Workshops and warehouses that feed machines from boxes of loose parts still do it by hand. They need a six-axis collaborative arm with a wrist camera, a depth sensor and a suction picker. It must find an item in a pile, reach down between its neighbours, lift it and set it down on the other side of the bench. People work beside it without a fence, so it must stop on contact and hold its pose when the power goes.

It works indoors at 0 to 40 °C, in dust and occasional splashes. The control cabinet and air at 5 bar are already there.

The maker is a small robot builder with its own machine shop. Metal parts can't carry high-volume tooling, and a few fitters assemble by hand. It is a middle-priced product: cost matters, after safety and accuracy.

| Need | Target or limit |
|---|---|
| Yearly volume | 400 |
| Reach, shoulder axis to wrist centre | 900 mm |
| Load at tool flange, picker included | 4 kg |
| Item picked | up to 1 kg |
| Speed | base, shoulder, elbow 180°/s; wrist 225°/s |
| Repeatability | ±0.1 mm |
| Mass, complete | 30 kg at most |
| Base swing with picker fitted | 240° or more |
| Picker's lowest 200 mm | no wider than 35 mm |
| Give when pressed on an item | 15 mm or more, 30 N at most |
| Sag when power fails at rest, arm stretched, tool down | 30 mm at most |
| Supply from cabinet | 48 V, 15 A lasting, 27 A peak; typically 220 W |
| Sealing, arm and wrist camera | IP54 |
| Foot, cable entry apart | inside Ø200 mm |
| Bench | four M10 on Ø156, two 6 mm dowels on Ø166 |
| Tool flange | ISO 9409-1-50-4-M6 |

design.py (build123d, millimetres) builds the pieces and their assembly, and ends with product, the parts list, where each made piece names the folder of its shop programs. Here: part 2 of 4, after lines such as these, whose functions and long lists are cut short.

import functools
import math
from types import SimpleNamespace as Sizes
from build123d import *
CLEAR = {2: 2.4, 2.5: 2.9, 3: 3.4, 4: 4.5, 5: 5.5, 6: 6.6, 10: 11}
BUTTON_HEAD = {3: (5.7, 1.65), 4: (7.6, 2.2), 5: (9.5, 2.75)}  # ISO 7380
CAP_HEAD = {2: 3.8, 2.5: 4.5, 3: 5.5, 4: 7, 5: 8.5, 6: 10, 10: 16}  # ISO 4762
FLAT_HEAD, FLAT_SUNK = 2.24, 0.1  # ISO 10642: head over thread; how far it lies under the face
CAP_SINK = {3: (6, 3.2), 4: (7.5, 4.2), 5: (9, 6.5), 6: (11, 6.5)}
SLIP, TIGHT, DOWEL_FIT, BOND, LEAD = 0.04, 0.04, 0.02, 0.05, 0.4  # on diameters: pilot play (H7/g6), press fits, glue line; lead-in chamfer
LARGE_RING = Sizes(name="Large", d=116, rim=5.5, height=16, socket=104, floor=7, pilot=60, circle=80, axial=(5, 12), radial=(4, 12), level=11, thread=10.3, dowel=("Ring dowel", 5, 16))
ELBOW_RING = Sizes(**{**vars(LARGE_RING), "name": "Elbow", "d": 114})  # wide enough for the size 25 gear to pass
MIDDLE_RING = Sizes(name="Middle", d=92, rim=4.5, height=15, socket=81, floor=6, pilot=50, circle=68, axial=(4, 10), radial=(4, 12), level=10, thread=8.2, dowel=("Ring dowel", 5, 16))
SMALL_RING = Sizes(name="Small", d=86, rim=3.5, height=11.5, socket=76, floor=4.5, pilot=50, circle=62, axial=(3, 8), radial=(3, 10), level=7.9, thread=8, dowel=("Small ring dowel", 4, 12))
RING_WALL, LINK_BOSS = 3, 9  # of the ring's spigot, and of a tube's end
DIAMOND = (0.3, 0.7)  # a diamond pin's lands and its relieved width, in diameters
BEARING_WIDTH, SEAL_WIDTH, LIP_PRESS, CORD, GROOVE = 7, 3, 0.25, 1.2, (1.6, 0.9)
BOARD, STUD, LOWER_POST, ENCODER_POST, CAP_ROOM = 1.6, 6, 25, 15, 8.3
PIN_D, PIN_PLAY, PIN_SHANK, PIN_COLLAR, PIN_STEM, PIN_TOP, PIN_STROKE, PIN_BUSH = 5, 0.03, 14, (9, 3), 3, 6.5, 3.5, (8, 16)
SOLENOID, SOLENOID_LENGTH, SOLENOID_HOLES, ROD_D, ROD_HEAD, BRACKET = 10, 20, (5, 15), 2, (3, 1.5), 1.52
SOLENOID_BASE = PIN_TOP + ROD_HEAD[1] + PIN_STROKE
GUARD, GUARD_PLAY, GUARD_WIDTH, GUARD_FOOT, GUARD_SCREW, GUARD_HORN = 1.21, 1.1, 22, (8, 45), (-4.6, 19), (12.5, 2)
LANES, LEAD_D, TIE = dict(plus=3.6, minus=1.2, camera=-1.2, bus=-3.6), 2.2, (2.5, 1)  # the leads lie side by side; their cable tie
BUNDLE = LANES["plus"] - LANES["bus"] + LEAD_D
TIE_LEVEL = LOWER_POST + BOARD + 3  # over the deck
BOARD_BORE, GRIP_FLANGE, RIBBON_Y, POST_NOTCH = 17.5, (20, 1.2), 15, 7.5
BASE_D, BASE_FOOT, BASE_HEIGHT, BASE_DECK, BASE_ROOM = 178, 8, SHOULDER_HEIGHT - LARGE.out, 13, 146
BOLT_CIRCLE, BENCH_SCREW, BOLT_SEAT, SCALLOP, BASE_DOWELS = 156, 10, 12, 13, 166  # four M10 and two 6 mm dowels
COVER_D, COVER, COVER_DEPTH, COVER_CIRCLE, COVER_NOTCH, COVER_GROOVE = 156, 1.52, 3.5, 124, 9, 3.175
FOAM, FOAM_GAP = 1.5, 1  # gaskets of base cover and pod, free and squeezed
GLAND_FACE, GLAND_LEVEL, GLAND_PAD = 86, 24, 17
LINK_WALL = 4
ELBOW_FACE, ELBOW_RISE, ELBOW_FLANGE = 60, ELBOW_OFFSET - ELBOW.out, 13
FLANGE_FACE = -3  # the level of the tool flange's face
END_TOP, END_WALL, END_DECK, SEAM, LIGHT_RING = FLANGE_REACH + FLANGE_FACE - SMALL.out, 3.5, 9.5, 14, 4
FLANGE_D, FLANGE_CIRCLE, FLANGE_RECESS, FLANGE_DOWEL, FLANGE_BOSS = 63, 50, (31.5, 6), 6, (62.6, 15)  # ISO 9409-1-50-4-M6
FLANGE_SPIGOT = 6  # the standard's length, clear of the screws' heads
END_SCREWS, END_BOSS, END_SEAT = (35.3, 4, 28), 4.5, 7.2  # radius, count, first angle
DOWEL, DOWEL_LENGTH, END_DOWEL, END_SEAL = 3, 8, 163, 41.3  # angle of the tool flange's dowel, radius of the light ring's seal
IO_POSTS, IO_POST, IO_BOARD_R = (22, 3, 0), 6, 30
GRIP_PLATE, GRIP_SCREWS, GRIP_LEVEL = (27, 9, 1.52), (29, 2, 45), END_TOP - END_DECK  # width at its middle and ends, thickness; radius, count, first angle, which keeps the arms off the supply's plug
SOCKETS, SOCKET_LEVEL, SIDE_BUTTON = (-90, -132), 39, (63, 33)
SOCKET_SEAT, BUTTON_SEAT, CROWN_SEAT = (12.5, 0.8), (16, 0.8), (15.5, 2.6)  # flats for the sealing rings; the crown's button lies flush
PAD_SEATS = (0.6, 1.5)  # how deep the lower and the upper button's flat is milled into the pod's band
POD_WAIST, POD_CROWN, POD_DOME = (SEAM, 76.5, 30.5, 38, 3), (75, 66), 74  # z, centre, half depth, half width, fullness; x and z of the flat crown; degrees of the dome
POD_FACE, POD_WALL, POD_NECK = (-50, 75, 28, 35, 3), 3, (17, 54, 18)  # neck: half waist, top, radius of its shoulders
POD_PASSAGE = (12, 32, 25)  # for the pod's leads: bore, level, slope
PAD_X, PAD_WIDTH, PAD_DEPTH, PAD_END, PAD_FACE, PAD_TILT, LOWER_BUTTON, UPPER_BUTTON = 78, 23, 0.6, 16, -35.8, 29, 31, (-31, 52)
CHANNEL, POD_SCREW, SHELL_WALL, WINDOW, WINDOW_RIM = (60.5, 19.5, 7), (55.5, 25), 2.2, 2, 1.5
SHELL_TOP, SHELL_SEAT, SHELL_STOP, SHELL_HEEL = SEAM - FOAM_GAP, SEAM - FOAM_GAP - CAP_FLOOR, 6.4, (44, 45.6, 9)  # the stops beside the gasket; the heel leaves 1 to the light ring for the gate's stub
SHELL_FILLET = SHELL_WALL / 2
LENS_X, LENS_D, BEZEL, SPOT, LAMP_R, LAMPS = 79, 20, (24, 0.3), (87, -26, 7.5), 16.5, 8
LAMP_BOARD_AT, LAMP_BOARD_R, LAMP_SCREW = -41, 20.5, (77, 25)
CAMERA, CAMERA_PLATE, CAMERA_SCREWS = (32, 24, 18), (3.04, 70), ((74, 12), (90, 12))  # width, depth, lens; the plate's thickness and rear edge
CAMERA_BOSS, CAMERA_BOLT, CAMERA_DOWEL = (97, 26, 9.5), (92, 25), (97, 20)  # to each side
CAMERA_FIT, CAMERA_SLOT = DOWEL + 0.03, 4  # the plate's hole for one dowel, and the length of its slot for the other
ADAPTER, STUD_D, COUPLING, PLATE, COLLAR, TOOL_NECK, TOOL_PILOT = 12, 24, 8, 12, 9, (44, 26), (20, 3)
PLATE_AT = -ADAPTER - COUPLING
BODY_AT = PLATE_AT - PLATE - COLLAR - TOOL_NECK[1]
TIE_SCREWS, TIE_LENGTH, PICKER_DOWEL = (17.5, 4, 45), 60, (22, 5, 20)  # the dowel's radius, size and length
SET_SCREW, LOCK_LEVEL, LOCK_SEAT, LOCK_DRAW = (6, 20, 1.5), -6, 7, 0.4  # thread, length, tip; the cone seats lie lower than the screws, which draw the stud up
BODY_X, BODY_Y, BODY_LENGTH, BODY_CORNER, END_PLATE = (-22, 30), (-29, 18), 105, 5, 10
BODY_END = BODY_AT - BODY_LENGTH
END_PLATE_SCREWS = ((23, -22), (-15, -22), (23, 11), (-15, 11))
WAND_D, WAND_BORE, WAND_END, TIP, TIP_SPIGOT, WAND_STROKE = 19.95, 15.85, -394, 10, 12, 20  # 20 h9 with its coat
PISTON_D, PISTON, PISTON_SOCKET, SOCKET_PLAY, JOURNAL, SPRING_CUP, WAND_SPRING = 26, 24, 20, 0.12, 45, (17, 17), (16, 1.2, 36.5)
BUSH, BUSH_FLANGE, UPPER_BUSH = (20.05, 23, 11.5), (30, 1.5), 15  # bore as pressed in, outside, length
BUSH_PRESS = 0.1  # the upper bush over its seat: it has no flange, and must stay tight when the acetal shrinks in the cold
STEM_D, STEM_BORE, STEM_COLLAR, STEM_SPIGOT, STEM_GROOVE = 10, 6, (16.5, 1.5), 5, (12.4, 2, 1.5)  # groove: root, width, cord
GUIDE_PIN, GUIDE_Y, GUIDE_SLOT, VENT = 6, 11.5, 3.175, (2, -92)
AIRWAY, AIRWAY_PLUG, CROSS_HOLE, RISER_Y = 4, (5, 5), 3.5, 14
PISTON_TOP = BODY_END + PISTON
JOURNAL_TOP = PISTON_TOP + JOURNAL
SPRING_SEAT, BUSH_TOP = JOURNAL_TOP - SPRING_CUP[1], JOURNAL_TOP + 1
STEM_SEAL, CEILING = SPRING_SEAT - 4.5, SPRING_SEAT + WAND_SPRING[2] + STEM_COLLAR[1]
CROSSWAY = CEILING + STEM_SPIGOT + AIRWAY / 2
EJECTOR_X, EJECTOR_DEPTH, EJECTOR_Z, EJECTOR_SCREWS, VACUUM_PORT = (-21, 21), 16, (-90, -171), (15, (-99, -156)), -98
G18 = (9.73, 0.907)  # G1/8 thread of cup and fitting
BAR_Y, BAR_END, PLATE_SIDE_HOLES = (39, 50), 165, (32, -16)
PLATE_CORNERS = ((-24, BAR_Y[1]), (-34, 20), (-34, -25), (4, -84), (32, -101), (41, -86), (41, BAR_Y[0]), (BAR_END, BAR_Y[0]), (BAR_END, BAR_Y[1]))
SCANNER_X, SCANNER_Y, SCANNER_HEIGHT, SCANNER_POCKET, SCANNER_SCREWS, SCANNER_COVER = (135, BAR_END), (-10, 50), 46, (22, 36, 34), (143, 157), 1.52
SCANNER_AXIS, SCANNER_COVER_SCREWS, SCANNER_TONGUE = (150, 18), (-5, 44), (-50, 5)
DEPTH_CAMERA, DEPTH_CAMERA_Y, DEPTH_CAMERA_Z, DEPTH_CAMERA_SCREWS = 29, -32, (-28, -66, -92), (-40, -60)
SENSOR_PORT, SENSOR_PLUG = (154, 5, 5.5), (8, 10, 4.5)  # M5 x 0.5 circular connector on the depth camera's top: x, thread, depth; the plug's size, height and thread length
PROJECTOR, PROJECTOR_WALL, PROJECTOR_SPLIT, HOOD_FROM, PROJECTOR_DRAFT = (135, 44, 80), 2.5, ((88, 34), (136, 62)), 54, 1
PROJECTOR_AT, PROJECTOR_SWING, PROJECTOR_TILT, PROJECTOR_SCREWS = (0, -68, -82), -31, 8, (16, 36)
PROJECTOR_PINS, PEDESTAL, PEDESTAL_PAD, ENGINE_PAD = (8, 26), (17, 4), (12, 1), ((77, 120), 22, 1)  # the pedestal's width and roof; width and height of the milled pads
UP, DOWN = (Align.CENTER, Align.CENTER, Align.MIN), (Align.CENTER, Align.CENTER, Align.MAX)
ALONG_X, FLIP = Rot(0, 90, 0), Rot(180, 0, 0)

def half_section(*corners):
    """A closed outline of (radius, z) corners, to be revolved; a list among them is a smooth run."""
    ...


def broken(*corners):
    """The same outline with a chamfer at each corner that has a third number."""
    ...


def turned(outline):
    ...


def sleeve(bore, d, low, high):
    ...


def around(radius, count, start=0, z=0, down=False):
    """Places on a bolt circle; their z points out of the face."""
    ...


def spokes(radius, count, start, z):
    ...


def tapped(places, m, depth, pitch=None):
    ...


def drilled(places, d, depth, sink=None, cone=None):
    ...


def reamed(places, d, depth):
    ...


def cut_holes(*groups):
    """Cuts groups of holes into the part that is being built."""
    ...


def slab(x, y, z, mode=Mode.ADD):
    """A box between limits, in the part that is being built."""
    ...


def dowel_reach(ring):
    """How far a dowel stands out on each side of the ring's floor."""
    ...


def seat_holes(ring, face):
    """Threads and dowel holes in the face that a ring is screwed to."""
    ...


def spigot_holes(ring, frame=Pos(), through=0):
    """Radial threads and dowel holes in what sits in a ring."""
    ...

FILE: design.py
def make_plunger():
    """Its upper end stands free under the cap, and is pressed to release the brake by hand."""
    head, pole, top = PIN_TOP + ROD_HEAD[1], SOLENOID_BASE + 6.3, SOLENOID_BASE + SOLENOID_LENGTH + 1
    return turned([(0, PIN_TOP), (ROD_HEAD[0] / 2, PIN_TOP), (ROD_HEAD[0] / 2, head), (ROD_D / 2, head), (ROD_D / 2, pole), (2, pole), (2, top), (0, top)])


def make_pin_bush():
    """DIN 179 A."""
    return turned(broken((PIN_D / 2, -PIN_BUSH[1]), (PIN_BUSH[0] / 2, -PIN_BUSH[1], LEAD), (PIN_BUSH[0] / 2, 0), (PIN_D / 2, 0, LEAD)))


def make_lead_grip():
    """Split, to go round the leads; it holds them to the drive board or the grip plate, so that they twist in the tube and not at their plugs."""
    r, flange, lip = BOARD_BORE / 2, GRIP_FLANGE[0] / 2, GRIP_FLANGE[1]
    with BuildPart() as piece:
        revolve(half_section((0, -lip), (r, -lip), (r + 0.7, 0), (r, 0), (r, BOARD), (flange, BOARD), (flange, BOARD + lip), (0, BOARD + lip)), Axis.Z)
        with BuildSketch():
            SlotOverall(BUNDLE, LEAD_D - 0.2, rotation=90)
            Rectangle(0.1, GRIP_FLANGE[0], align=(Align.CENTER, Align.MIN))
        extrude(amount=2 * BOARD, both=True, mode=Mode.SUBTRACT)
    return piece.part


def make_cable_tie():
    """Round the guard's horn and the leads behind it."""
    width, strap = TIE
    with BuildPart() as piece:
        slab((-strap, GUARD + LEAD_D + strap), (-BUNDLE / 2 - strap, BUNDLE / 2 + strap), (TIE_LEVEL - width / 2, TIE_LEVEL + width / 2))
        fillet(piece.edges().filter_by(Axis.Z), strap)
        slab((-3.6, -strap), (-2.5, 2.5), (TIE_LEVEL - 2.3, TIE_LEVEL + 2.3))
        slab((0, GUARD + LEAD_D), (-BUNDLE / 2, BUNDLE / 2), (0, 2 * TIE_LEVEL), Mode.SUBTRACT)
    return piece.part


# ================================================================ standard parts
def make_screw(standard, m, length):
    d, height = BUTTON_HEAD[m] if standard == "ISO7380" else (CAP_HEAD[m], m)
    head = [(d / 2, 0.15 * height), [(0.38 * d, 0.66 * height), (0.2 * d + 0.15, height)]] if standard == "ISO7380" else [(d / 2, 0.9 * height), (d / 2 - 0.1 * height, height)]
    with BuildPart() as piece:
        revolve(half_section((0, -length), (0.38 * m, -length), (m / 2, 0.12 * m - length), (m / 2, 0), (d / 2, 0), *head, (0, height)), Axis.Z)
        with BuildSketch(Plane.XY.offset(height)):
            RegularPolygon((0.31 if standard == "ISO7380" else 0.4) * m, 6, major_radius=False)
        extrude(amount=-0.55 * height, mode=Mode.SUBTRACT)
    return piece.part


def make_bench_screw():
    """M10 x 30; the 18 mm that lie in the bench are left off"""
    return make_screw("ISO4762", BENCH_SCREW, BOLT_SEAT)


def make_flat_screw(m, length):
    head = FLAT_HEAD * m / 2
    with BuildPart() as piece:
        revolve(half_section((0, -length), (0.4 * m, -length), (m / 2, 0.1 * m - length), (m / 2, m / 2 - head), (head, 0), (0, 0)), Axis.Z)
        with BuildSketch():
            RegularPolygon(0.31 * m, 6, major_radius=False)
        extrude(amount=-0.44 * m, mode=Mode.SUBTRACT)
    return piece.part


def make_tapping_screw(d, length):
    head, height = 1.9 * d, 0.83 * d
    with BuildPart() as piece:
        revolve(half_section((0, -length), (0.1 * d, -length), (d / 2, 0.8 * d - length), (d / 2, 0), (head / 2, 0), (head / 2, 0.6 * height), (head / 3, height), (0, height)), Axis.Z)
        with Locations((0, 0, height)):
            with PolarLocations(0, 2, 0, 180):
                Box(0.5 * head, 0.5, height, mode=Mode.SUBTRACT)
    return piece.part


def make_set_screw():
    """ISO 4027, from the tip of its cone."""
    m, length, tip = SET_SCREW
    with BuildPart() as piece:
        revolve(half_section((0, 0), (tip / 2, 0), (m / 2, (m - tip) / 2), (m / 2, length), (0, length)), Axis.Z)
        with BuildSketch(Plane.XY.offset(length)):
            RegularPolygon(m / 4, 6, major_radius=False)
        extrude(amount=-0.6 * m, mode=Mode.SUBTRACT)
    return piece.part


def make_dowel(d, length):
    return turned(broken((0, 0), (d / 2, 0, 0.1 * d), (d / 2, length, 0.1 * d), (0, length)))


def make_diamond_pin(ring):
    """A round shank for the press fit, and a head that bears on two lands only; it is relieved along x."""
    (d, length), (land, waist) = ring.dowel[1:], DIAMOND
    with BuildPart() as piece:
        add(make_dowel(d, length))
        with BuildSketch(Plane.XY.offset(dowel_reach(ring))):
            Circle(d)
            Polygon(*[(x * d / 2, y * d / 2) for x, y in ((waist, 0), (land, 1), (-land, 1), (-waist, 0), (-land, -1), (land, -1))], align=None, mode=Mode.SUBTRACT)
        extrude(amount=length, mode=Mode.SUBTRACT)
    return piece.part


def standoff_depth(length):
    return min(length - 1, 8)


def make_standoff(length):
    with BuildPart() as piece:
        with BuildSketch():
            RegularPolygon(2.5, 6, major_radius=False, rotation=30)
        extrude(amount=length)
        Cylinder(1.5, STUD, align=DOWN)
        cut_holes(drilled([Pos(0, 0, length)], 3, standoff_depth(length)))
    return piece.part


def hexagon(across, height, z=0):
    with BuildSketch(Plane.XY.offset(z)) as sketch:
        RegularPolygon(across / 2, 6, major_radius=False)
    extrude(sketch.sketch, amount=height)


def make_gland():
    with BuildPart() as piece:
        revolve(half_section((6.2, -9), (10, -9), (10, 0), (10.5, 0), (10.5, 20), [(9.6, 24.5), (7, 27)], (6.2, 27)), Axis.Z)
        hexagon(24, 5.5)
        hexagon(24, 11, 8.5)
        Cylinder(6.2, 60, mode=Mode.SUBTRACT)
    return piece.part


def make_push_button():
    return turned([(0, -14), (5, -14), (5, -10), (6, -10), (6, 0), (7.5, 0), (7.5, 0.6), (6, 1.8), (4.9, 1.8), (4.9, 0.8), (4.5, 0.8), (4.5, 2.2), (4, 2.6), (0, 2.6)])


def make_tool_socket():
    """M8 panel socket with an M8 x 0.5 thread in the wall."""
    with BuildPart() as piece:
        hexagon(10, 2.5)
        revolve(half_section((0, -10), (3, -10), (3, -7), (4, -7), (4, 7.5), (3.3, 7.5), (3.3, 2.5), (0, 2.5)), Axis.Z)
    return piece.part


def make_tool_plug():
    return turned([(0, 2.5), (3.3, 2.5), (3.3, 7.5), (4, 7.5), (4, 3.5), (5.2, 3.5), (5.2, 12), (4.6, 12), (4.6, 24), (3, 32), (0, 32)])


def make_socket_cap():
    return turned([(4, 3), (5.2, 3), (5.2, 8.4), (4.6, 9), (0, 9), (0, 7.5), (4, 7.5)])


# ================================================================ base and links
def bolt_places(z, down=False):
    return around(BOLT_CIRCLE / 2, 4, 45, z, down)


def gland_place():
    return Pos(0, GLAND_FACE, GLAND_LEVEL) * Rot(-90, 0, 0)


def cover_outline(play=0):
    with BuildSketch() as outline:
        Circle(COVER_D / 2 + play)
        with Locations(*bolt_places(0)):
            Circle(COVER_NOTCH - play, mode=Mode.SUBTRACT)
        fillet(outline.vertices(), 3.6)
    return outline.sketch


def cover_seal(play=0):
    """The groove along the edge of the cover's recess, or the gasket in it."""
    with BuildSketch() as strip:
        add(offset(cover_outline(0.2), -play, mode=Mode.PRIVATE) if play else cover_outline(0.2))
        add(offset(cover_outline(0.2), play - COVER_GROOVE, mode=Mode.PRIVATE), mode=Mode.SUBTRACT)
    return strip.sketch


def base_room(below=0):
    """The hollow of the base, open below, with a boss under each bolt."""
    room, lean = BASE_ROOM / 2, math.tan(math.radians(2))
    with BuildPart() as hollow:
        revolve(half_section((0, -below), (room + lean * below, -below), (room - 0.6, 18), (LARGE_RING.d / 2 - 3, BASE_HEIGHT - BASE_DECK), (0, BASE_HEIGHT - BASE_DECK)), Axis.Z)
        with Locations(*bolt_places(-below)):
            Cone(SCALLOP + 7 - lean * below, SCALLOP + 7 + lean * BASE_HEIGHT, BASE_HEIGHT + below, align=UP, mode=Mode.SUBTRACT)
    return hollow.part


def base_body(stock=0):
    """The flared foot as a solid, with a scallop over each bolt and a pad for the gland."""
    foot, top, lean = BASE_D / 2, LARGE_RING.d / 2, math.tan(math.radians(2))
    with BuildPart() as body:
        revolve(half_section((0, -stock), (foot + lean * stock, -stock), (foot - lean * (BASE_FOOT - 2), BASE_FOOT - 2), [(foot - 0.6, BASE_FOOT), (foot - 1.4, BASE_FOOT + 2)], (top, BASE_HEIGHT),
                             *[(top - lean * stock, BASE_HEIGHT + stock)] * bool(stock), (0, BASE_HEIGHT + stock)), Axis.Z)
        with BuildSketch(Plane.XZ):
            with BuildLine():
                Polyline((GLAND_PAD, GLAND_LEVEL), (GLAND_PAD + lean * (GLAND_LEVEL - 1), 1), (-GLAND_PAD - lean * (GLAND_LEVEL - 1), 1), (-GLAND_PAD, GLAND_LEVEL))
                ThreePointArc((-GLAND_PAD, GLAND_LEVEL), (0, GLAND_LEVEL + GLAND_PAD - 1), (GLAND_PAD, GLAND_LEVEL))
            make_face()
        extrude(amount=GLAND_FACE, dir=(0, 1, 0))
        with Locations(*bolt_places(BOLT_SEAT + 1.6)):
            Cone(SCALLOP, SCALLOP + lean * BASE_HEIGHT, BASE_HEIGHT, align=UP, mode=Mode.SUBTRACT)
    return body.part


def base_holes():
    return dict(top=[drilled(bolt_places(BOLT_SEAT + 1.6), CLEAR[10], BOLT_SEAT + 2, (22, 1.6)), *seat_holes(LARGE_RING, Pos(0, 0, BASE_HEIGHT) * Rot(0, 0, 180))],
                under=[tapped(around(COVER_CIRCLE / 2, 4, 45, COVER_DEPTH, True), 3, 5.3), reamed(around(BASE_DOWELS / 2, 2, 0, 0, True), 6, 5)],
                side=[tapped([gland_place()], 20, 22, 1.5)])


def make_base():
    with BuildPart() as piece:
        add(base_body())
        add(base_room(), mode=Mode.SUBTRACT)
        extrude(cover_outline(0.2), COVER_DEPTH, mode=Mode.SUBTRACT)
        extrude(cover_seal(), COVER_DEPTH + FOAM_GAP, dir=(0, 0, 1), mode=Mode.SUBTRACT)
        with Locations((0, 0, BASE_HEIGHT)):
            Cylinder(LARGE_RING.pilot / 2, BASE_DECK, align=DOWN, mode=Mode.SUBTRACT)
        for holes in base_holes().values():
            cut_holes(*holes)
    return piece.part


def make_base_cover():
    with BuildPart() as piece:
        extrude(cover_outline(), COVER)
        cut_holes(drilled(around(COVER_CIRCLE / 2, 4, 45, COVER), CLEAR[3], COVER))
    return piece.part


def make_base_gasket():
    with BuildPart() as piece:
        extrude(cover_seal(0.2), FOAM, dir=(0, 0, 1))
    return piece.part


def tube_skin(tube):
    first, last = tube.rings
    return [(first.d / 2 - 0.2, tube.start + first.height + 0.1), *[(r, z) for z, r in tube.rows], (last.d / 2 - 0.2, tube.end - last.height - 0.1)]


def tube_radius(tube, z):
    line, low, high = Edge.make_spline([Vector(*p) for p in tube_skin(tube)]), 0, 1
    for _ in range(16):
        low, high = ((low + high) / 2, high) if (line @ ((low + high) / 2)).Y < z else (low, (low + high) / 2)
    return (line @ low).X


def tube_room(tube, reach=0):
    """The hollow of a link: it follows the skin, and narrows to a thick wall for the screws at each end."""
    (first, last), skin = tube.rings, tube_skin(tube)
    low, high = skin[0][1] + 5, skin[-1][1] - 5
    line = [(tube_radius(tube, z) - LINK_WALL, z) for z in (low + 10 + (high - low - 20) * k / 10 for k in range(11))]
    a, b = first.socket / 2 - LINK_BOSS, last.socket / 2 - LINK_BOSS
    return [(0, tube.start + first.floor - reach), (a, tube.start + first.floor - reach), (a, low), line[0], line[1:], (b, high), (b, tube.end - last.floor + reach), (0, tube.end - last.floor + reach)]


def tube_spigot(ring):
    """One end, measured from the face that its ring sits on."""
    r = (ring.socket - SLIP) / 2
    return [(r - LEAD, ring.floor), (r, ring.floor + LEAD), (r, ring.height + 0.1)]


def tube_holes(tube):
    ends = Pos(0, 0, tube.start), Pos(0, 0, tube.end) * FLIP
    return [holes for ring, end in zip(tube.rings, ends) for holes in spigot_holes(ring, end * Rot(0, 0, tube.turn), LINK_BOSS + 1.5)]


def make_link_tube(tube):
    skin = tube_skin(tube)
    near, far = [(r, tube.start + z) for r, z in tube_spigot(tube.rings[0])], [(r, tube.end - z) for r, z in tube_spigot(tube.rings[1])]
    with BuildPart() as piece:
        revolve(half_section((0, near[0][1]), *near, skin[0], skin[1:], *far[::-1], (0, far[0][1])), Axis.Z)
        revolve(half_section(*tube_room(tube)), Axis.Z, mode=Mode.SUBTRACT)
        cut_holes(*tube_holes(tube))
    return piece.part


def elbow_faces():
    """The faces for the joint's ring and for the forearm's."""
    return Pos(0, 0, ELBOW_RISE), Pos(ELBOW_FACE, 0, 0) * ALONG_X


def elbow_body(wall=0):
    big, small, rows = ELBOW_RING.d / 2, MIDDLE_RING.d / 2, []
    for k in range(9):
        c, s = math.cos(k * math.pi / 16), math.sin(k * math.pi / 16)
        outer = Vector(ELBOW_FACE - (ELBOW_FACE + big) * c, 0, ELBOW_RISE - (ELBOW_RISE + small) * s)
        inner = Vector(ELBOW_FACE - (ELBOW_FACE - big) * c, 0, ELBOW_RISE - (ELBOW_RISE - small) * s)
        across = (inner - outer).normalized()
        rows.append(Wire.make_circle((inner - outer).length / 2 - wall, Plane((inner + outer) / 2, x_dir=across, z_dir=across.cross(Vector(0, 1, 0)))))
    return Solid.make_loft(rows)


def elbow_room(stock=0, reach=1):
    with BuildPart() as room:
        add(elbow_body(LINK_WALL))
        for face in elbow_faces():
            split(bisect_by=Plane(face).offset(-ELBOW_FLANGE), keep=Keep.BOTTOM)
        for face, ring in zip(elbow_faces(), (ELBOW_RING, MIDDLE_RING)):
            with Locations(face * Pos(0, 0, reach)):
                Cylinder(ring.pilot / 2 - stock, ELBOW_FLANGE + reach + 1, align=DOWN)
    return room.part


def elbow_holes():
    return [seat_holes(ring, face) for ring, face in zip((ELBOW_RING, MIDDLE_RING), elbow_faces())]


def make_elbow():
    with BuildPart() as piece:
        add(elbow_body())
        add(elbow_room(), mode=Mode.SUBTRACT)
        for holes in elbow_holes():
            cut_holes(*holes)
    return piece.part


# ================================================================ end module and camera pod
def oval(z, centre, depth, width, fullness, inset=0):
    points = []
    for k in range(32):
        c, s = -math.cos(k * math.pi / 16), -math.sin(k * math.pi / 16)
        size = (abs(c) ** fullness + abs(s) ** fullness) ** (-1 / fullness)
        points.append(Vector(centre + (depth - inset) * size * c, (width - inset) * size * s, z))
    return Wire([Edge.make_spline(points, periodic=True, parameters=list(range(33)))])


def pod_dome(wall=0):
    """A full, slightly drafted dome over the waist, up to the flat crown."""
    _, centre, depth, width, fullness = POD_WAIST
    angles = [math.radians(POD_DOME) * k / 14 for k in range(15)]
    curve = [Vector(math.cos(a), math.sin(a)) / (math.cos(a) ** 3 + math.sin(a) ** 3) ** (1 / 3) for a in angles]
    rows = [(p.X * (1 - 0.03 * p.Y), p.Y / curve[-1].Y) for p in curve]
    return Solid.make_loft([oval(SEAM + up * (POD_CROWN[1] - wall - SEAM), centre + (POD_CROWN[0] - centre) * (1 - size) / (1 - rows[-1][0]), (depth - wall) * size, (width - wall) * size, fullness - 1.1 * (1 - size))
                            for size, up in rows])


def pod_pads():
    return [Pos(PAD_X, PAD_FACE, LOWER_BUTTON) * Rot(90, 0, 0), Pos(PAD_X, *UPPER_BUTTON) * Rot(90 - PAD_TILT, 0, 0)]


def pod_buttons():
    return [*[pad * Pos(0, 0, -depth) for pad, depth in zip(pod_pads(), PAD_SEATS)], Pos(POD_CROWN[0], 0, POD_CROWN[1] - CROWN_SEAT[1])]


def side_button():
    return spokes(SMALL_RING.d / 2 - BUTTON_SEAT[1], 1, *SIDE_BUTTON)[0]


def socket_places():
    return [spokes(SMALL_RING.d / 2 - SOCKET_SEAT[1], 1, angle, SOCKET_LEVEL)[0] for angle in SOCKETS]


def pair(x, y, z, down=True):
    """Two places, one to each side of the pod's middle."""
    return [Pos(x, side * y, z) * (FLIP if down else Pos()) for side in (-1, 1)]


def pod_screws(z):
    return pair(*POD_SCREW, z)


def pod_passage(along=0):
    """Its z runs from the pod down into the barrel."""
    _, level, slope = POD_PASSAGE
    return Pos(SMALL_RING.d / 2 - END_WALL - 3, 0, level) * Rot(0, -90 - slope, 0) * Pos(0, 0, -along)


def end_dowel(z, down=False):
    return around(END_SCREWS[0], 1, END_DOWEL, z, down)[0]


def pod_band():
    """The sunken band that runs up past two buttons to the third, on the crown."""
    with BuildPart() as floor:
        add(pod_dome(PAD_DEPTH))
        for place in pod_pads():
            split(bisect_by=Plane(place), keep=Keep.BOTTOM)
    with BuildPart() as band:
        with BuildSketch(Plane.XZ):
            SlotCenterPoint((PAD_X, POD_CROWN[1]), (PAD_X, PAD_END + PAD_WIDTH / 2), PAD_WIDTH)
        extrude(amount=50)
        with Locations((PAD_X, 0, UPPER_BUTTON[1])):
            Cylinder(PAD_WIDTH / 2, 30, align=UP)
        add(floor.part, mode=Mode.SUBTRACT)
    return band.part


def pod_neck():
    r, (waist, top, shoulder) = SMALL_RING.d / 2, POD_NECK
    with BuildPart() as neck:
        slab((r - 9, r + 17), (-waist - 4.5, waist + 4.5), (SEAM, top))
        fillet(neck.edges().filter_by(Axis.X).group_by(Axis.Z)[-1], shoulder)
        with Locations(*pair(r, waist + 5.5, SEAM, False)):
            Cylinder(6, top, align=UP, mode=Mode.SUBTRACT)
    return neck.part


def end_body():
    """End module and pod hood as one solid."""
    with BuildPart() as body:
        add(pod_dome())
        add(pod_band(), mode=Mode.SUBTRACT)
        with Locations(pod_buttons()[2]):
            Cylinder(CROWN_SEAT[0] / 2, CROWN_SEAT[1] + 1, align=UP, mode=Mode.SUBTRACT)
        with Locations((0, 0, SEAM)):
            Cylinder(SMALL_RING.d / 2, END_TOP - SEAM, align=UP)
        add(pod_neck())
    return body.part


def end_room():
    """Both hollows, open toward the flange, with the bosses for shell, camera plate and tool flange."""
    r, top = SMALL_RING.d / 2 - END_WALL, POD_CROWN[1]
    with BuildPart() as room:
        add(pod_dome(POD_WALL))
        for place in pod_buttons():
            split(bisect_by=Plane(place).offset(-POD_WALL), keep=Keep.BOTTOM)
        with BuildSketch(Plane.XY.offset(SEAM)):
            with Locations(*pair(POD_SCREW[0] - 2, POD_SCREW[1] + 2, 0, False)):
                Circle(7)
            with Locations(*pair(*CAMERA_BOSS[:2], 0, False)):
                Circle(CAMERA_BOSS[2])
        extrude(amount=top, mode=Mode.SUBTRACT)
        with BuildSketch(Plane.XY.offset(SEAM)):
            Circle(r)
            with Locations(*around(*END_SCREWS), end_dowel(0)):
                SlotCenterPoint((3, 0), (6, 0), 2 * END_BOSS, mode=Mode.SUBTRACT)
        extrude(amount=END_TOP - END_DECK - SEAM)
    return room.part


def end_feet(stock=0):
    with BuildPart() as feet:
        with Locations(*around(*END_SCREWS, SEAM), end_dowel(SEAM)):
            Cylinder(END_BOSS, LIGHT_RING + stock, align=DOWN)
    return feet.part


def end_holes():
    feet = SEAM - LIGHT_RING
    seats = [drilled([place * Pos(0, 0, depth)], d, depth) for place, (d, depth) in zip((side_button(), *socket_places()), (BUTTON_SEAT, SOCKET_SEAT, SOCKET_SEAT))]
    return dict(top=[*seat_holes(SMALL_RING, Pos(0, 0, END_TOP)), tapped(around(*GRIP_SCREWS, END_TOP), 3, END_DECK + 1)], seats=seats,
                pads=[drilled([pad], BUTTON_SEAT[0], depth) for pad, depth in zip(pod_pads(), PAD_SEATS)],
                under=[tapped(around(*END_SCREWS, feet, True), 4, 10.4), reamed([end_dowel(feet, True)], DOWEL + DOWEL_FIT, DOWEL_LENGTH / 2 + 0.5),
                       tapped([*pod_screws(SEAM), *pair(*CAMERA_BOLT, SEAM)], 3, 7.8), reamed(pair(*CAMERA_DOWEL, SEAM), DOWEL - DOWEL_FIT, DOWEL_LENGTH - CAMERA_PLATE[0] + 0.5)],
                wall=[tapped([*pod_buttons(), side_button()], 12, 5.5, 0.75), tapped(socket_places(), 8, 5, 0.5), drilled([pod_passage()], POD_PASSAGE[0], 22)])


def make_end_module():
    with BuildPart() as piece:
        add(end_body())
        add(end_room(), mode=Mode.SUBTRACT)
        add(end_feet())
        add(sleeve(2 * END_SEAL - GROOVE[0], 2 * END_SEAL + GROOVE[0], SEAM, SEAM + GROOVE[1]), mode=Mode.SUBTRACT)
        Cylinder(FLANGE_BOSS[0] / 2, FLANGE_BOSS[1] + 0.5, align=UP, mode=Mode.SUBTRACT)
        Cylinder(SMALL_RING.pilot / 2, END_TOP, align=UP, mode=Mode.SUBTRACT)
        for holes in end_holes().values():
            cut_holes(*holes)
    return piece.part


def make_grip_plate():
    """It holds a grip under the last centre tube, where the leads turn with the tool."""
    middle, end, sheet = GRIP_PLATE
    with BuildPart() as piece:
        with BuildSketch():
            Circle(middle / 2)
            SlotCenterToCenter(2 * GRIP_SCREWS[0], end)
            Circle(BOARD_BORE / 2, mode=Mode.SUBTRACT)
        extrude(amount=sheet)
        fillet(piece.edges().filter_by(Axis.Z).filter_by(lambda edge: abs(math.hypot(edge.center().X, edge.center().Y) - middle / 2) < 0.01 and abs(edge.center().Y) < end), 8)
        cut_holes(drilled(around(*GRIP_SCREWS[:2], 0, sheet), CLEAR[3], sheet))
    return piece.part


def light_ring_outline():
    r = SMALL_RING.d / 2
    return [(r - 3, SEAM - LIGHT_RING), (r, SEAM - LIGHT_RING), (r, SEAM - BOND), (r - 3, SEAM - BOND)]


def make_light_ring():
    return turned(light_ring_outline())


def tool_flange_outline():
    r, seat, boss = SMALL_RING.d / 2, SEAM - LIGHT_RING, (FLANGE_BOSS[0] - SLIP) / 2
    return broken((0, FLANGE_FACE + FLANGE_RECESS[1]), (FLANGE_RECESS[0] / 2, FLANGE_FACE + FLANGE_RECESS[1]), (FLANGE_RECESS[0] / 2, FLANGE_FACE, LEAD), (FLANGE_D / 2, FLANGE_FACE, LEAD),
                  (FLANGE_D / 2, FLANGE_FACE + FLANGE_SPIGOT), (r - 6, FLANGE_FACE + FLANGE_SPIGOT + 1), (r - 3, 5.2), (r - 1, 6.8), (r, 8.6), (r, seat),
                  (boss, seat), (boss, FLANGE_BOSS[1], LEAD), (0, FLANGE_BOSS[1]))


def tool_bolts(z):
    return around(FLANGE_CIRCLE / 2, 4, 45, z, True)


def tool_dowel(z):
    return Pos(-FLANGE_CIRCLE / 2, 0, z)


def tool_flange_holes():
    return dict(face=[tapped(tool_bolts(FLANGE_FACE), 6, 9), reamed([tool_dowel(FLANGE_FACE) * FLIP], FLANGE_DOWEL + 0.01, 7), drilled(around(*END_SCREWS, 0, True), CLEAR[4], SEAM - LIGHT_RING + 0.5, (CAP_SINK[4][0], END_SEAT))],
                back=[tapped(around(*IO_POSTS, FLANGE_BOSS[1]), 3, STUD + 1), reamed([end_dowel(SEAM - LIGHT_RING)], DOWEL - DOWEL_FIT, DOWEL_LENGTH / 2)])


def make_tool_flange():
    with BuildPart() as piece:
        revolve(half_section(*tool_flange_outline()), Axis.Z)
        for holes in tool_flange_holes().values():
            cut_holes(*holes)
    return piece.part


def make_io_board():
    with BuildPart() as piece:
        Cylinder(IO_BOARD_R, BOARD, align=UP)
        cut_holes(drilled(around(*IO_POSTS, BOARD), 3.2, BOARD))
    return piece.part


def shell_row(z):
    share = (z - SEAM) / (POD_FACE[0] - SEAM)
    return [a + (b - a) * share for a, b in zip(POD_WAIST, POD_FACE)]


def channel(z, side, wall=0):
    """The outline of the groove that leads a key to the shell's screw; it opens by a degree toward the window."""
    grow = wall + (SEAM - z) * math.tan(math.radians(1))
    with BuildSketch(Plane.XY.offset(z)) as outline:
        with Locations((CHANNEL[0] - 15, side * (CHANNEL[1] + 15))):
            RectangleRounded(30 + 2 * grow, 30 + 2 * grow, CHANNEL[2] + grow)
    return outline.sketch.face()


def shell_solid(top, bottom, wall, roof):
    with BuildPart() as solid:
        loft([Face(oval(*shell_row(z), wall)) for z in (top, bottom)], ruled=True)
        for side in (-1, 1):
            loft([channel(z, side, wall) for z in (roof, bottom - 1)], ruled=True, mode=Mode.SUBTRACT)
    return solid.part


def window_outline(play=0):
    z = POD_FACE[0]
    with BuildSketch() as outline:
        add(Face(oval(0, *POD_FACE[1:], WINDOW_RIM + play)))
        for side in (-1, 1):
            add(Pos(0, 0, -z) * channel(z, side, WINDOW_RIM + play), mode=Mode.SUBTRACT)
    return outline.sketch

def lamp_screws(z):
    return [Pos(LAMP_SCREW[0], side * LAMP_SCREW[1], z) for side in (-1, 1)]


def shell_body():
    """The shell as a solid, with the seat for its window, and the three stops that it bears on beside its gasket."""
    face, (heel, stop, half) = POD_FACE[0], SHELL_HEEL
    with BuildPart() as body:
        add(shell_solid(SHELL_TOP, face, 0, SHELL_SEAT))
        seats = body.faces().filter_by(Plane.XY).group_by(Axis.Z)[1]
        fillet(seats.edges().filter_by(GeomType.BSPLINE, reverse=True), SHELL_FILLET)
        slab((heel, stop + 2), (-half, half), (SHELL_TOP - 2, SHELL_TOP))
        slab((heel, stop), (-half, half), (SHELL_TOP, SEAM))
        with Locations(*pod_screws(SEAM)):
            Cylinder(SHELL_STOP / 2, FOAM_GAP, align=UP)
        extrude(Pos(0, 0, face) * window_outline(), WINDOW, dir=(0, 0, 1), mode=Mode.SUBTRACT)
    return body.part


def shell_room():
    floor = POD_FACE[0] + WINDOW + SHELL_WALL
    with BuildPart() as room:
        add(shell_solid(SEAM + 1, floor, SHELL_WALL, SEAM + 2))
        fillet(room.edges().filter_by_position(Axis.Z, floor - 1, SEAM), SHELL_FILLET)
        with Locations(*lamp_screws(floor)):
            Cone(2.7, 2.5, LAMP_BOARD_AT - floor, align=UP, mode=Mode.SUBTRACT)
        with Locations(*lamp_screws(floor - 0.8)):
            Cylinder(0.9, 6, align=UP)
        with Locations((LENS_X, 0, floor)):
            Cylinder(LAMP_R + 3, SHELL_WALL, align=DOWN)
        with Locations(*pod_screws(SHELL_SEAT)):
            Cylinder(CLEAR[3] / 2, SEAM - SHELL_SEAT + 1, align=DOWN)
    return room.part


def make_pod_shell():
    with BuildPart() as piece:
        add(shell_body())
        add(shell_room(), mode=Mode.SUBTRACT)
    return piece.part


def make_pod_gasket():
    with BuildPart() as piece:
        with BuildSketch():
            add(Face(oval(0, *POD_WAIST[1:], 0.1)))
            add(Face(oval(0, *POD_WAIST[1:], SHELL_WALL + 0.3)), mode=Mode.SUBTRACT)
        extrude(amount=FOAM, dir=(0, 0, 1))
    return piece.part


def make_pod_window():
    """Opal sheet, which spreads the lamps' light."""
    with BuildPart() as piece:
        extrude(window_outline(0.15), WINDOW, dir=(0, 0, 1))
        cut_holes(drilled([Pos(LENS_X, 0, WINDOW)], BEZEL[0], WINDOW), drilled([Pos(*SPOT[:2], WINDOW)], SPOT[2], WINDOW))
    return piece.part


def bezel_outline():
    """It frames the lens glass, and reaches back to the lamp board to keep the lamps' light off the lens."""
    r, back = BEZEL[0] / 2 - BOND, LAMP_BOARD_AT - POD_FACE[0] - 0.5
    return broken((LENS_D / 2, -BEZEL[1], 0.3), (r, -BEZEL[1], 0.3), (r, back), (LENS_D / 2, back))


def make_lens_bezel():
    return turned(bezel_outline())


def make_window_disc(d):
    """Glued into the bezel, or into a hole of the window."""
    return turned([(0, 0), (d / 2 - BOND, 0), (d / 2 - BOND, WINDOW), (0, WINDOW)])


def make_lamp_board():
    """Its origin is on the lens; the lamps' side looks at the window."""
    with BuildPart() as piece:
        with BuildSketch() as outline:
            Circle(LAMP_BOARD_R)
            with Locations((LAMP_SCREW[0] - LENS_X, 0)):
                RectangleRounded(16, 2 * LAMP_SCREW[1] + 7, 3)
            Circle(LENS_D / 2 + 0.1, mode=Mode.SUBTRACT)
        extrude(amount=BOARD)
        cut_holes(drilled([Pos(-LENS_X, 0, 0) * p for p in lamp_screws(BOARD)], 2.4, BOARD))
    return piece.part


def wrist_camera_screws(z):
    return [place for x, y in CAMERA_SCREWS for place in pair(x, y, z, False)]


def camera_plate_blank():
    with BuildPart() as blank:
        extrude(Face(oval(*POD_WAIST, POD_WALL + 0.2)), CAMERA_PLATE[0], dir=(0, 0, -1))
        split(bisect_by=Plane.YZ.offset(CAMERA_PLATE[1]))
    return blank.part


def camera_plate_holes():
    through = CAMERA_PLATE[0] + 1
    return [drilled(wrist_camera_screws(SEAM), CLEAR[2], through), drilled(pair(*CAMERA_BOLT, SEAM, False), CLEAR[3], through), reamed(pair(*CAMERA_DOWEL, SEAM, False)[:1], CAMERA_FIT, through)]


def camera_plate_slot():
    """It points at the round hole, so that it sets the plate's angle whatever the dowels' pitch."""
    with BuildSketch(Plane.XY.offset(SEAM)) as slot:
        with Locations(CAMERA_DOWEL):
            SlotOverall(CAMERA_SLOT, CAMERA_FIT, rotation=90)
    return slot.sketch


def make_camera_plate():
    """Dowelled to the casting, so that the camera keeps its calibration when the shell is knocked or taken off."""
    with BuildPart() as piece:
        add(camera_plate_blank())
        cut_holes(*camera_plate_holes())
        extrude(camera_plate_slot(), -CAMERA_PLATE[0], mode=Mode.SUBTRACT)
    return piece.part


def make_wrist_camera():
    (width, depth, lens), back, front = CAMERA, SEAM - CAMERA_PLATE[0], POD_FACE[0] + WINDOW + 0.6
    with BuildPart() as piece:
        slab((LENS_X - width / 2, LENS_X + width / 2), (-width / 2, width / 2), (back - depth, back))
        with Locations((LENS_X, 0, 0)):
            add(turned([(0, back), (lens / 2, back), (lens / 2, front), (7.5, front), (7, front + 1.8), [(4, front + 0.9), (0, front + 0.6)]]))
        cut_holes(drilled(wrist_camera_screws(back), 2, 5.5))
    return piece.part


# ================================================================ picker
def tie_holes(top, depth, sink=None):
    return drilled(around(*TIE_SCREWS, top), CLEAR[4], depth, sink)


def lock_places(radius, drop=0):
    return spokes(radius, 2, 90, LOCK_LEVEL - drop)


def picker_dowel(z):
    """One dowel runs through the coupling into adapter and sensor plate, and lets the picker on one way round only."""
    return Pos(PICKER_DOWEL[0], 0, z)


def adapter_outline():
    pilot = (FLANGE_RECESS[0] - SLIP) / 2
    return broken((STUD_D / 2, -ADAPTER, LEAD), (FLANGE_D / 2, -ADAPTER, 0.8), (FLANGE_D / 2, 0, 0.8), (pilot, 0), (pilot, 4, LEAD), (STUD_D / 2, 4, LEAD))


def adapter_holes():
    return dict(under=[drilled(tool_bolts(-ADAPTER), CLEAR[6], ADAPTER + 0.5, CAP_SINK[6]), reamed([tool_dowel(-ADAPTER) * FLIP], FLANGE_DOWEL - DOWEL_FIT, ADAPTER + 1),
                       reamed([picker_dowel(-ADAPTER) * FLIP], PICKER_DOWEL[1] + 0.01, ADAPTER + 1)],
                side=[tapped(lock_places(FLANGE_D / 2), SET_SCREW[0], (FLANGE_D - STUD_D) / 2 + 2.5)])


def make_tool_adapter():
    with BuildPart() as piece:
        revolve(half_section(*adapter_outline()), Axis.Z)
        for holes in adapter_holes().values():
            cut_holes(*holes)
    return piece.part


def coupling_outline():
    stud, pilot, r = (STUD_D - SLIP) / 2, (TOOL_PILOT[0] - SLIP) / 2, FLANGE_D / 2
    return broken((0, PLATE_AT - TOOL_PILOT[1]), (pilot, PLATE_AT - TOOL_PILOT[1], LEAD), (pilot, PLATE_AT), (r, PLATE_AT, LEAD), (r, -ADAPTER - 2, LEAD), (r - 4, -ADAPTER - 2), (r - 4, -ADAPTER),
                  (stud, -ADAPTER), (stud, 0, 0.8), (0, 0))


def coupling_holes():
    return dict(top=[tie_holes(-ADAPTER, COUPLING + 0.5, CAP_SINK[4]), reamed([picker_dowel(-ADAPTER)], PICKER_DOWEL[1] - DOWEL_FIT, COUPLING + 1)],
                side=[drilled(lock_places(STUD_D / 2, LOCK_DRAW), 2, LOCK_SEAT / 2 + 0.5, cone=LOCK_SEAT)])


def make_tool_coupling():
    with BuildPart() as piece:
        revolve(half_section(*coupling_outline()), Axis.Z)
        for holes in coupling_holes().values():
            cut_holes(*holes)
    return piece.part


def projector_stand():
    return Pos(*PROJECTOR_AT) * Rot(0, 0, PROJECTOR_SWING)


def projector_screws(z):
    return [projector_stand() * Pos(x, 0, z - PROJECTOR_AT[2]) for x in PROJECTOR_SCREWS]


def projector_pins(z):
    return [projector_stand() * Pos(x, 0, z - PROJECTOR_AT[2]) for x in PROJECTOR_PINS]


def scanner_screws(z):
    return [Pos(x, sum(BAR_Y) / 2, z) for x in SCANNER_SCREWS]


def sensor_plate_outline():
    with BuildSketch() as outline:
        Polygon(*PLATE_CORNERS, align=None)
        fillet(outline.vertices().filter_by(lambda v: v.X < BAR_END), 6.5)
        fillet(outline.vertices().group_by(Axis.X)[-1], 1)
    return outline.sketch


def sensor_plate_holes():
    return dict(top=[tie_holes(PLATE_AT, PLATE + 0.5), drilled(scanner_screws(PLATE_AT), CLEAR[4], PLATE + 0.5), tapped(projector_screws(PLATE_AT), 4, PLATE + 1.5),
                     reamed([Pos(0, 0, PLATE_AT)], TOOL_PILOT[0], PLATE + 0.5), reamed([picker_dowel(PLATE_AT)], PICKER_DOWEL[1] + 0.01, PLATE + 0.5),
                     reamed(projector_pins(PLATE_AT), SMALL_RING.dowel[1] + DOWEL_FIT, PLATE + 0.5)],
                side=[tapped([Pos(x, BAR_Y[1], PLATE_AT - PLATE / 2) * Rot(-90, 0, 0) for x in PLATE_SIDE_HOLES], 6, 10)])


def make_sensor_plate():
    with BuildPart() as piece:
        extrude(Pos(0, 0, PLATE_AT) * sensor_plate_outline(), PLATE, dir=(0, 0, -1))
        for holes in sensor_plate_holes().values():
            cut_holes(*holes)
    return piece.part


def collar_outline():
    top, pilot, (d, depth) = PLATE_AT - PLATE, (TOOL_PILOT[0] - SLIP) / 2, TOOL_PILOT
    return broken((d / 2, top - COLLAR, LEAD), (FLANGE_D / 2, top - COLLAR, 1), (FLANGE_D / 2, top, LEAD), (pilot, top), (pilot, top + depth, LEAD), (6, top + depth), (6, top - COLLAR + depth + 0.5), (d / 2, top - COLLAR + depth + 0.5))


def collar_holes():
    return tie_holes(PLATE_AT - PLATE, COLLAR + 0.5)


def make_tool_collar():
    with BuildPart() as piece:
        revolve(half_section(*collar_outline()), Axis.Z)
        cut_holes(collar_holes())
    return piece.part


def tool_neck_outline():
    top, pilot, depth = BODY_AT + TOOL_NECK[1], (TOOL_PILOT[0] - SLIP) / 2, TOOL_PILOT[1]
    return broken((6, BODY_AT - depth), (pilot, BODY_AT - depth, LEAD), (pilot, BODY_AT), (TOOL_NECK[0] / 2, BODY_AT, LEAD), (TOOL_NECK[0] / 2, top, LEAD), (pilot, top), (pilot, top + depth, LEAD), (6, top + depth))


def tool_neck_holes():
    return tie_holes(BODY_AT + TOOL_NECK[1], TOOL_NECK[1] + 0.5)


def make_tool_neck():
    with BuildPart() as piece:
        revolve(half_section(*tool_neck_outline()), Axis.Z)
        cut_holes(tool_neck_holes())
    return piece.part


def body_outline(extra=0):
    with BuildSketch() as outline:
        with Locations((sum(BODY_X) / 2, (sum(BODY_Y) + extra) / 2)):
            RectangleRounded(BODY_X[1] - BODY_X[0], BODY_Y[1] - BODY_Y[0] + extra, BODY_CORNER)
    return outline.sketch


def body_panel():
    """The sunken panel on the front of the tool body."""
    with BuildSketch(Plane.YZ.offset(BODY_X[1])) as outline:
        with Locations((sum(BODY_Y) / 2, BODY_END + 42)):
            RectangleRounded(30, 68, 8)
    return outline.sketch


def ejector_screws(y):
    return [Pos(side * EJECTOR_SCREWS[0], y, z) * Rot(-90, 0, 0) for z in EJECTOR_SCREWS[1] for side in (-1, 1)]


def vacuum_port():
    return Pos(0, BODY_Y[1], VACUUM_PORT) * Rot(-90, 0, 0)


def end_plate_screws(z):
    return [Pos(x, y, z) * FLIP for x, y in END_PLATE_SCREWS]


def guide_place():
    return Pos(0, BODY_Y[1], PISTON_TOP - 2) * Rot(-90, 0, 0)


def airway_mouths():
    """Of the drillings that lead from the ejector up the wall and across to the stem; each is shut by a plug."""
    return [Pos(0, RISER_Y, BODY_AT), Pos(0, BODY_Y[0], CROSSWAY) * Rot(90, 0, 0)]


def tool_body_holes():
    mouth, wall, (riser, crossway) = [Pos(0, 0, BODY_END) * FLIP], BODY_Y[1] - PISTON_D / 2, airway_mouths()
    plugged = [tapped([place], AIRWAY_PLUG[0], AIRWAY_PLUG[1] + 1.4) for place in (riser, crossway)]
    return dict(top=[tapped(around(*TIE_SCREWS, BODY_AT), 4, 10.4), drilled([Pos(0, 0, BODY_AT)], TOOL_PILOT[0], TOOL_PILOT[1] + 0.5), drilled([riser], AIRWAY, BODY_AT - VACUUM_PORT + CROSS_HOLE), plugged[0]],
                under=[drilled(mouth, BUSH[0] + 0.95, CEILING - BODY_END), drilled(mouth, BUSH[1], BUSH_TOP - BODY_END, (PISTON_D, PISTON + WAND_STROKE)), drilled(mouth, STEM_D, CROSSWAY + 1 - BODY_END),
                       tapped(end_plate_screws(BODY_END), 4, 8.4)],
                side=[tapped(ejector_screws(BODY_Y[1]), 4, 8.2), drilled([vacuum_port()], CROSS_HOLE, BODY_Y[1] - RISER_Y), drilled([crossway], AIRWAY, -BODY_Y[0]), plugged[1], drilled([crossway * Pos(0, 0, BODY_Y[0])], CROSS_HOLE, RISER_Y),
                      reamed([guide_place()], DOWEL - DOWEL_FIT, wall + 1), drilled([Pos(BODY_X[0], 0, VENT[1]) * Rot(0, -90, 0)], VENT[0], -BODY_X[0] - WAND_SPRING[0] / 2)])


def make_tool_body():
    with BuildPart() as piece:
        extrude(Pos(0, 0, BODY_END) * body_outline(), BODY_LENGTH)
        extrude(body_panel(), -1.5, mode=Mode.SUBTRACT)
        for holes in tool_body_holes().values():
            cut_holes(*holes)
    return piece.part


def end_plate_holes():
    under = BODY_END - END_PLATE
    return [drilled(end_plate_screws(under), CLEAR[4], END_PLATE + 0.5, CAP_SINK[4]), drilled([Pos(0, 0, BODY_END)], BUSH[1], END_PLATE + 0.5, (BUSH_FLANGE[0] + 0.4, BUSH_FLANGE[1]))]


def make_end_plate():
    with BuildPart() as piece:
        extrude(Pos(0, 0, BODY_END) * body_outline(EJECTOR_DEPTH), -END_PLATE)
        cut_holes(*end_plate_holes())
    return piece.part


def make_wand_bush():
    """Its flange is shut in between end plate and tool body, and stops the piston."""
    bore, r, rim, end = BUSH[0] / 2, (BUSH[1] + TIGHT) / 2, BUSH_FLANGE[0] / 2, BODY_END - BUSH[2]
    return turned(broken((bore, end), (r, end, LEAD), (r, BODY_END - BUSH_FLANGE[1]), (rim, BODY_END - BUSH_FLANGE[1]), (rim, BODY_END), (bore, BODY_END)))


def make_piston_bush():
    """With the wand's bush it makes a guide 80 long, which still slides under a push 30 degrees off its axis."""
    bore, r, low = BUSH[0] / 2, (BUSH[1] + BUSH_PRESS) / 2, BUSH_TOP - UPPER_BUSH
    return turned(broken((bore, low, LEAD), (r, low), (r, BUSH_TOP, LEAD), (bore, BUSH_TOP)))


def make_airway_plug():
    """ISO 4026, from its outer face."""
    m, length = AIRWAY_PLUG
    with BuildPart() as piece:
        add(turned(broken((0, -length), (m / 2, -length, LEAD), (m / 2, 0), (0, 0))))
        with BuildSketch():
            RegularPolygon(m / 4, 6, major_radius=False)
        extrude(amount=-0.4 * m, mode=Mode.SUBTRACT)
    return piece.part


def stem_outline():
    """The piston slides over it, so that the vacuum pulls on its section only: 5.5 N against the spring's 11."""
    bore, r, rim, under, top = STEM_BORE / 2, (STEM_D - BOND) / 2, STEM_COLLAR[0] / 2, CEILING - STEM_COLLAR[1], CEILING + STEM_SPIGOT
    return broken((bore, STEM_SEAL - 4), (r, STEM_SEAL - 4, 0.8), (r, under), (rim, under, 0.2), (rim, CEILING, 0.2), (r, CEILING), (r, top, LEAD), (bore, top))


def make_vacuum_stem():
    return turned(stem_outline())


def piston_outline():
    """The wand is glued into its collar, which runs clear of the bore; its journal runs in the upper bush and holds the spring."""
    r, socket, bore, cup, (root, width, _) = (PISTON_D - 0.4) / 2, (WAND_D + SOCKET_PLAY) / 2, STEM_D / 2 + 0.15, SPRING_CUP[0] / 2, STEM_GROOVE
    low, high = STEM_SEAL - width / 2, STEM_SEAL + width / 2
    return broken((socket, BODY_END, LEAD), (r, BODY_END, 0.3), (r, PISTON_TOP, 0.3), (WAND_D / 2, PISTON_TOP), (WAND_D / 2, JOURNAL_TOP, LEAD), (cup, JOURNAL_TOP, 0.3), (cup, SPRING_SEAT),
                  (bore, SPRING_SEAT, LEAD), (bore, high), (root / 2, high), (root / 2, low), (bore, low), (bore, BODY_END + PISTON_SOCKET), (socket, BODY_END + PISTON_SOCKET))


def make_wand_piston():
    """The guide pin in its slot keeps the wand from turning."""
    with BuildPart() as piece:
        revolve(half_section(*piston_outline()), Axis.Z)
        slab((-GUIDE_SLOT / 2, GUIDE_SLOT / 2), (GUIDE_Y - 0.2, PISTON_D), (BODY_END, PISTON_TOP), Mode.SUBTRACT)
    return piece.part


def make_wand():
    return sleeve(WAND_BORE, WAND_D, WAND_END, BODY_END + PISTON_SOCKET)


def tip_outline():
    spigot = (WAND_BORE - 2 * BOND) / 2
    return broken((G18[0] / 2, WAND_END - TIP), (WAND_D / 2, WAND_END - TIP, 0.8), (WAND_D / 2, WAND_END, LEAD), (spigot, WAND_END), (spigot, WAND_END + TIP_SPIGOT, 0.6), (4.4, WAND_END + TIP_SPIGOT),
                  (4.4, WAND_END), (G18[0] / 2, WAND_END))


def make_wand_tip():
    return turned(tip_outline())


def make_wand_spring():
    d, wire, length = WAND_SPRING
    return sleeve(d - 2 * wire, d, 0, length)


def make_cup_fitting():
    with BuildPart() as piece:
        hexagon(14, -5)
        Cylinder(G18[0] / 2, 7.5, align=UP)
        Cylinder(4, 11, align=DOWN)
        Cylinder(1.75, 40, mode=Mode.SUBTRACT)
    return piece.part


def make_suction_cup():
    outside = [(6, -5), (6, -11), (13.8, -16.6), (13.8, -17.9), (9.6, -23.5), (15, -31)]
    return turned([*outside, *[(r - 2, z) for r, z in reversed(outside)]])


def hose_port():
    return Pos(0, BODY_Y[1] + EJECTOR_DEPTH / 2, EJECTOR_Z[0]) * Rot(0, 0, 110)


def make_ejector():
    """Supply valve, nozzle, check valve, blow-off valve, filter and vacuum switch in one block; only the airway is drawn"""
    with BuildPart() as piece:
        slab(EJECTOR_X, (BODY_Y[1], BODY_Y[1] + EJECTOR_DEPTH), EJECTOR_Z)
        fillet(piece.edges().filter_by(Axis.Z).group_by(Axis.Y)[-1], 5)
        with Locations((0, BODY_Y[1] + EJECTOR_DEPTH + 3, sum(EJECTOR_Z) / 2 - 8)):
            Cylinder(5, EJECTOR_Z[0] - EJECTOR_Z[1] - 16, mode=Mode.SUBTRACT)
        cut_holes(drilled(ejector_screws(BODY_Y[1] + EJECTOR_DEPTH), CLEAR[4], EJECTOR_DEPTH, (CAP_SINK[4][0], 3)), drilled([hose_port()], AIRWAY, EJECTOR_Z[0] - VACUUM_PORT + CROSS_HOLE, (G18[0], 7.5)),
                  drilled([vacuum_port() * FLIP], CROSS_HOLE, EJECTOR_DEPTH / 2, (10.4, 1.2)))
    return piece.part


def make_hose_elbow():
    with BuildPart() as piece:
        Cylinder(G18[0] / 2, 6, align=DOWN)
        hexagon(13, 5)
        Cylinder(5.5, 14, align=UP)
        with Locations(Pos(-6, 0, 14) * ALONG_X):
            Cylinder(6.2, 24, align=UP)
            Cylinder(5, 27, align=UP)
        cut_holes(drilled([Pos(21, 0, 14) * ALONG_X], 4.2, 23, (6.1, 17)), drilled([Pos(0, 0, -6) * FLIP], 4.2, 21))
    return piece.part


# ================================================================ depth sensor and projector
SCANNER_TOP = PLATE_AT - PLATE
SCANNER_END = SCANNER_TOP - SCANNER_HEIGHT
ENGINE_TOP = PROJECTOR[2] - PROJECTOR_WALL - ENGINE_PAD[2]


def scanner_outline():
    with BuildSketch() as outline:
        with Locations((sum(SCANNER_X) / 2, sum(SCANNER_Y) / 2)):
            Rectangle(SCANNER_X[1] - SCANNER_X[0], SCANNER_Y[1] - SCANNER_Y[0])
        chamfer(outline.vertices().group_by(Axis.X)[-1], 3)
    return outline.sketch


def scanner_section():
    """The case with the tongue that carries the depth camera."""
    root = (SCANNER_X[0] + SCANNER_TONGUE[1], SCANNER_Y[0])
    with BuildSketch() as outline:
        add(scanner_outline())
        with Locations(root):
            Rectangle(SCANNER_TONGUE[1], SCANNER_Y[0] - SCANNER_TONGUE[0], align=Align.MAX)
        fillet(outline.vertices().sort_by_distance(root)[0], 5)
    return outline.sketch


def scanner_pocket():
    with BuildSketch() as outline:
        with Locations(SCANNER_AXIS):
            RectangleRounded(*SCANNER_POCKET[:2], 5)
    return outline.sketch


def scanner_facet():
    with BuildSketch(Plane.YZ.offset(SCANNER_X[1])) as outline:
        with Locations((SCANNER_AXIS[1] + 8, SCANNER_TOP - 4)):
            Trapezoid(34, 20, 62, rotation=180)
        fillet(outline.vertices(), 3.5)
    return outline.sketch


def camera_screws(x):
    return [Pos(x, DEPTH_CAMERA_Y, z) * Rot(0, -90, 0) for z in DEPTH_CAMERA_SCREWS]


def scanner_cover_screws(z):
    return [Pos(SCANNER_AXIS[0], y, z) * FLIP for y in SCANNER_COVER_SCREWS]


def scanner_holes():
    return dict(top=[tapped(scanner_screws(SCANNER_TOP), 4, 9.2), drilled([Pos(*SCANNER_AXIS, SCANNER_TOP)], 5, SCANNER_HEIGHT - SCANNER_POCKET[2] + 0.5)], under=[tapped(scanner_cover_screws(SCANNER_END), 3, 5.3)],
                front=[drilled([p * FLIP for p in camera_screws(SCANNER_X[0] + SCANNER_TONGUE[1])], CLEAR[3], SCANNER_TONGUE[1] + 0.5)])


def make_scanner_case():
    with BuildPart() as piece:
        extrude(Pos(0, 0, SCANNER_END) * scanner_section(), SCANNER_HEIGHT)
        extrude(Pos(0, 0, SCANNER_END) * scanner_pocket(), SCANNER_POCKET[2], mode=Mode.SUBTRACT)
        extrude(scanner_facet(), -2, mode=Mode.SUBTRACT)
        for holes in scanner_holes().values():
            cut_holes(*holes)
    return piece.part


def make_scanner_cover():
    with BuildPart() as piece:
        extrude(scanner_outline(), SCANNER_COVER)
        cut_holes(drilled([Pos(*SCANNER_AXIS, SCANNER_COVER)], 14, SCANNER_COVER), drilled(scanner_cover_screws(0), CLEAR[3], SCANNER_COVER))
    return piece.part


def make_scanner():
    with BuildPart() as piece:
        with BuildSketch(Plane.XY.offset(SCANNER_END)):
            with Locations(SCANNER_AXIS):
                RectangleRounded(SCANNER_POCKET[0] - 0.2, SCANNER_POCKET[1] - 0.2, 5)
        extrude(amount=SCANNER_POCKET[2])
        with Locations((*SCANNER_AXIS, SCANNER_END)):
            Cylinder(6.5, 1, align=DOWN)
    return piece.part


def make_grommet():
    return turned([(1.5, -6), (2.3, -6), (2.6, -5), (2.6, 0), (4, 0), (4, 1), (3, 1.8), (1.5, 1.8)])


def sensor_port():
    return Pos(SENSOR_PORT[0], DEPTH_CAMERA_Y, DEPTH_CAMERA_Z[0] - 8)


def make_sensor_plug():
    m, (d, height, length) = SENSOR_PORT[1], SENSOR_PLUG
    return turned(broken((0, -length), (m / 2, -length, LEAD), (m / 2, 0), (d / 2, 0), (d / 2, 0.6 * height), (d / 4, height), (0, height)))


def make_depth_camera():
    back, half, (top, waist, end) = SCANNER_X[0] + SCANNER_TONGUE[1], DEPTH_CAMERA / 2, DEPTH_CAMERA_Z
    y, front = DEPTH_CAMERA_Y, back + DEPTH_CAMERA
    with BuildPart() as piece:
        slab((back, front), (y - half, y + half), (waist, top - 8))
        slab((back, front + 4), (y - 26, y + 18), (end, waist))
        chamfer(piece.edges().filter_by(Axis.Z), 1.5)
        slab((front + 3, front + 5), (y - 20, y + 12), (end + 6, waist - 5), Mode.SUBTRACT)
        for z in (top - 15, top - 22, top - 29):
            slab((front - 1.5, front), (y - half + 3, y + half - 3), (z - 2.5, z), Mode.SUBTRACT)
        slab((back + 8, back + 20), (y - half, y - half + 6), (top - 24, top - 18), Mode.SUBTRACT)
        with Locations((back + 16, y - 4, end)):
            Cylinder(9, 6, mode=Mode.SUBTRACT)
        cut_holes(drilled(camera_screws(back), 3, 6.5), drilled([sensor_port()], *SENSOR_PORT[1:]))
    return piece.part
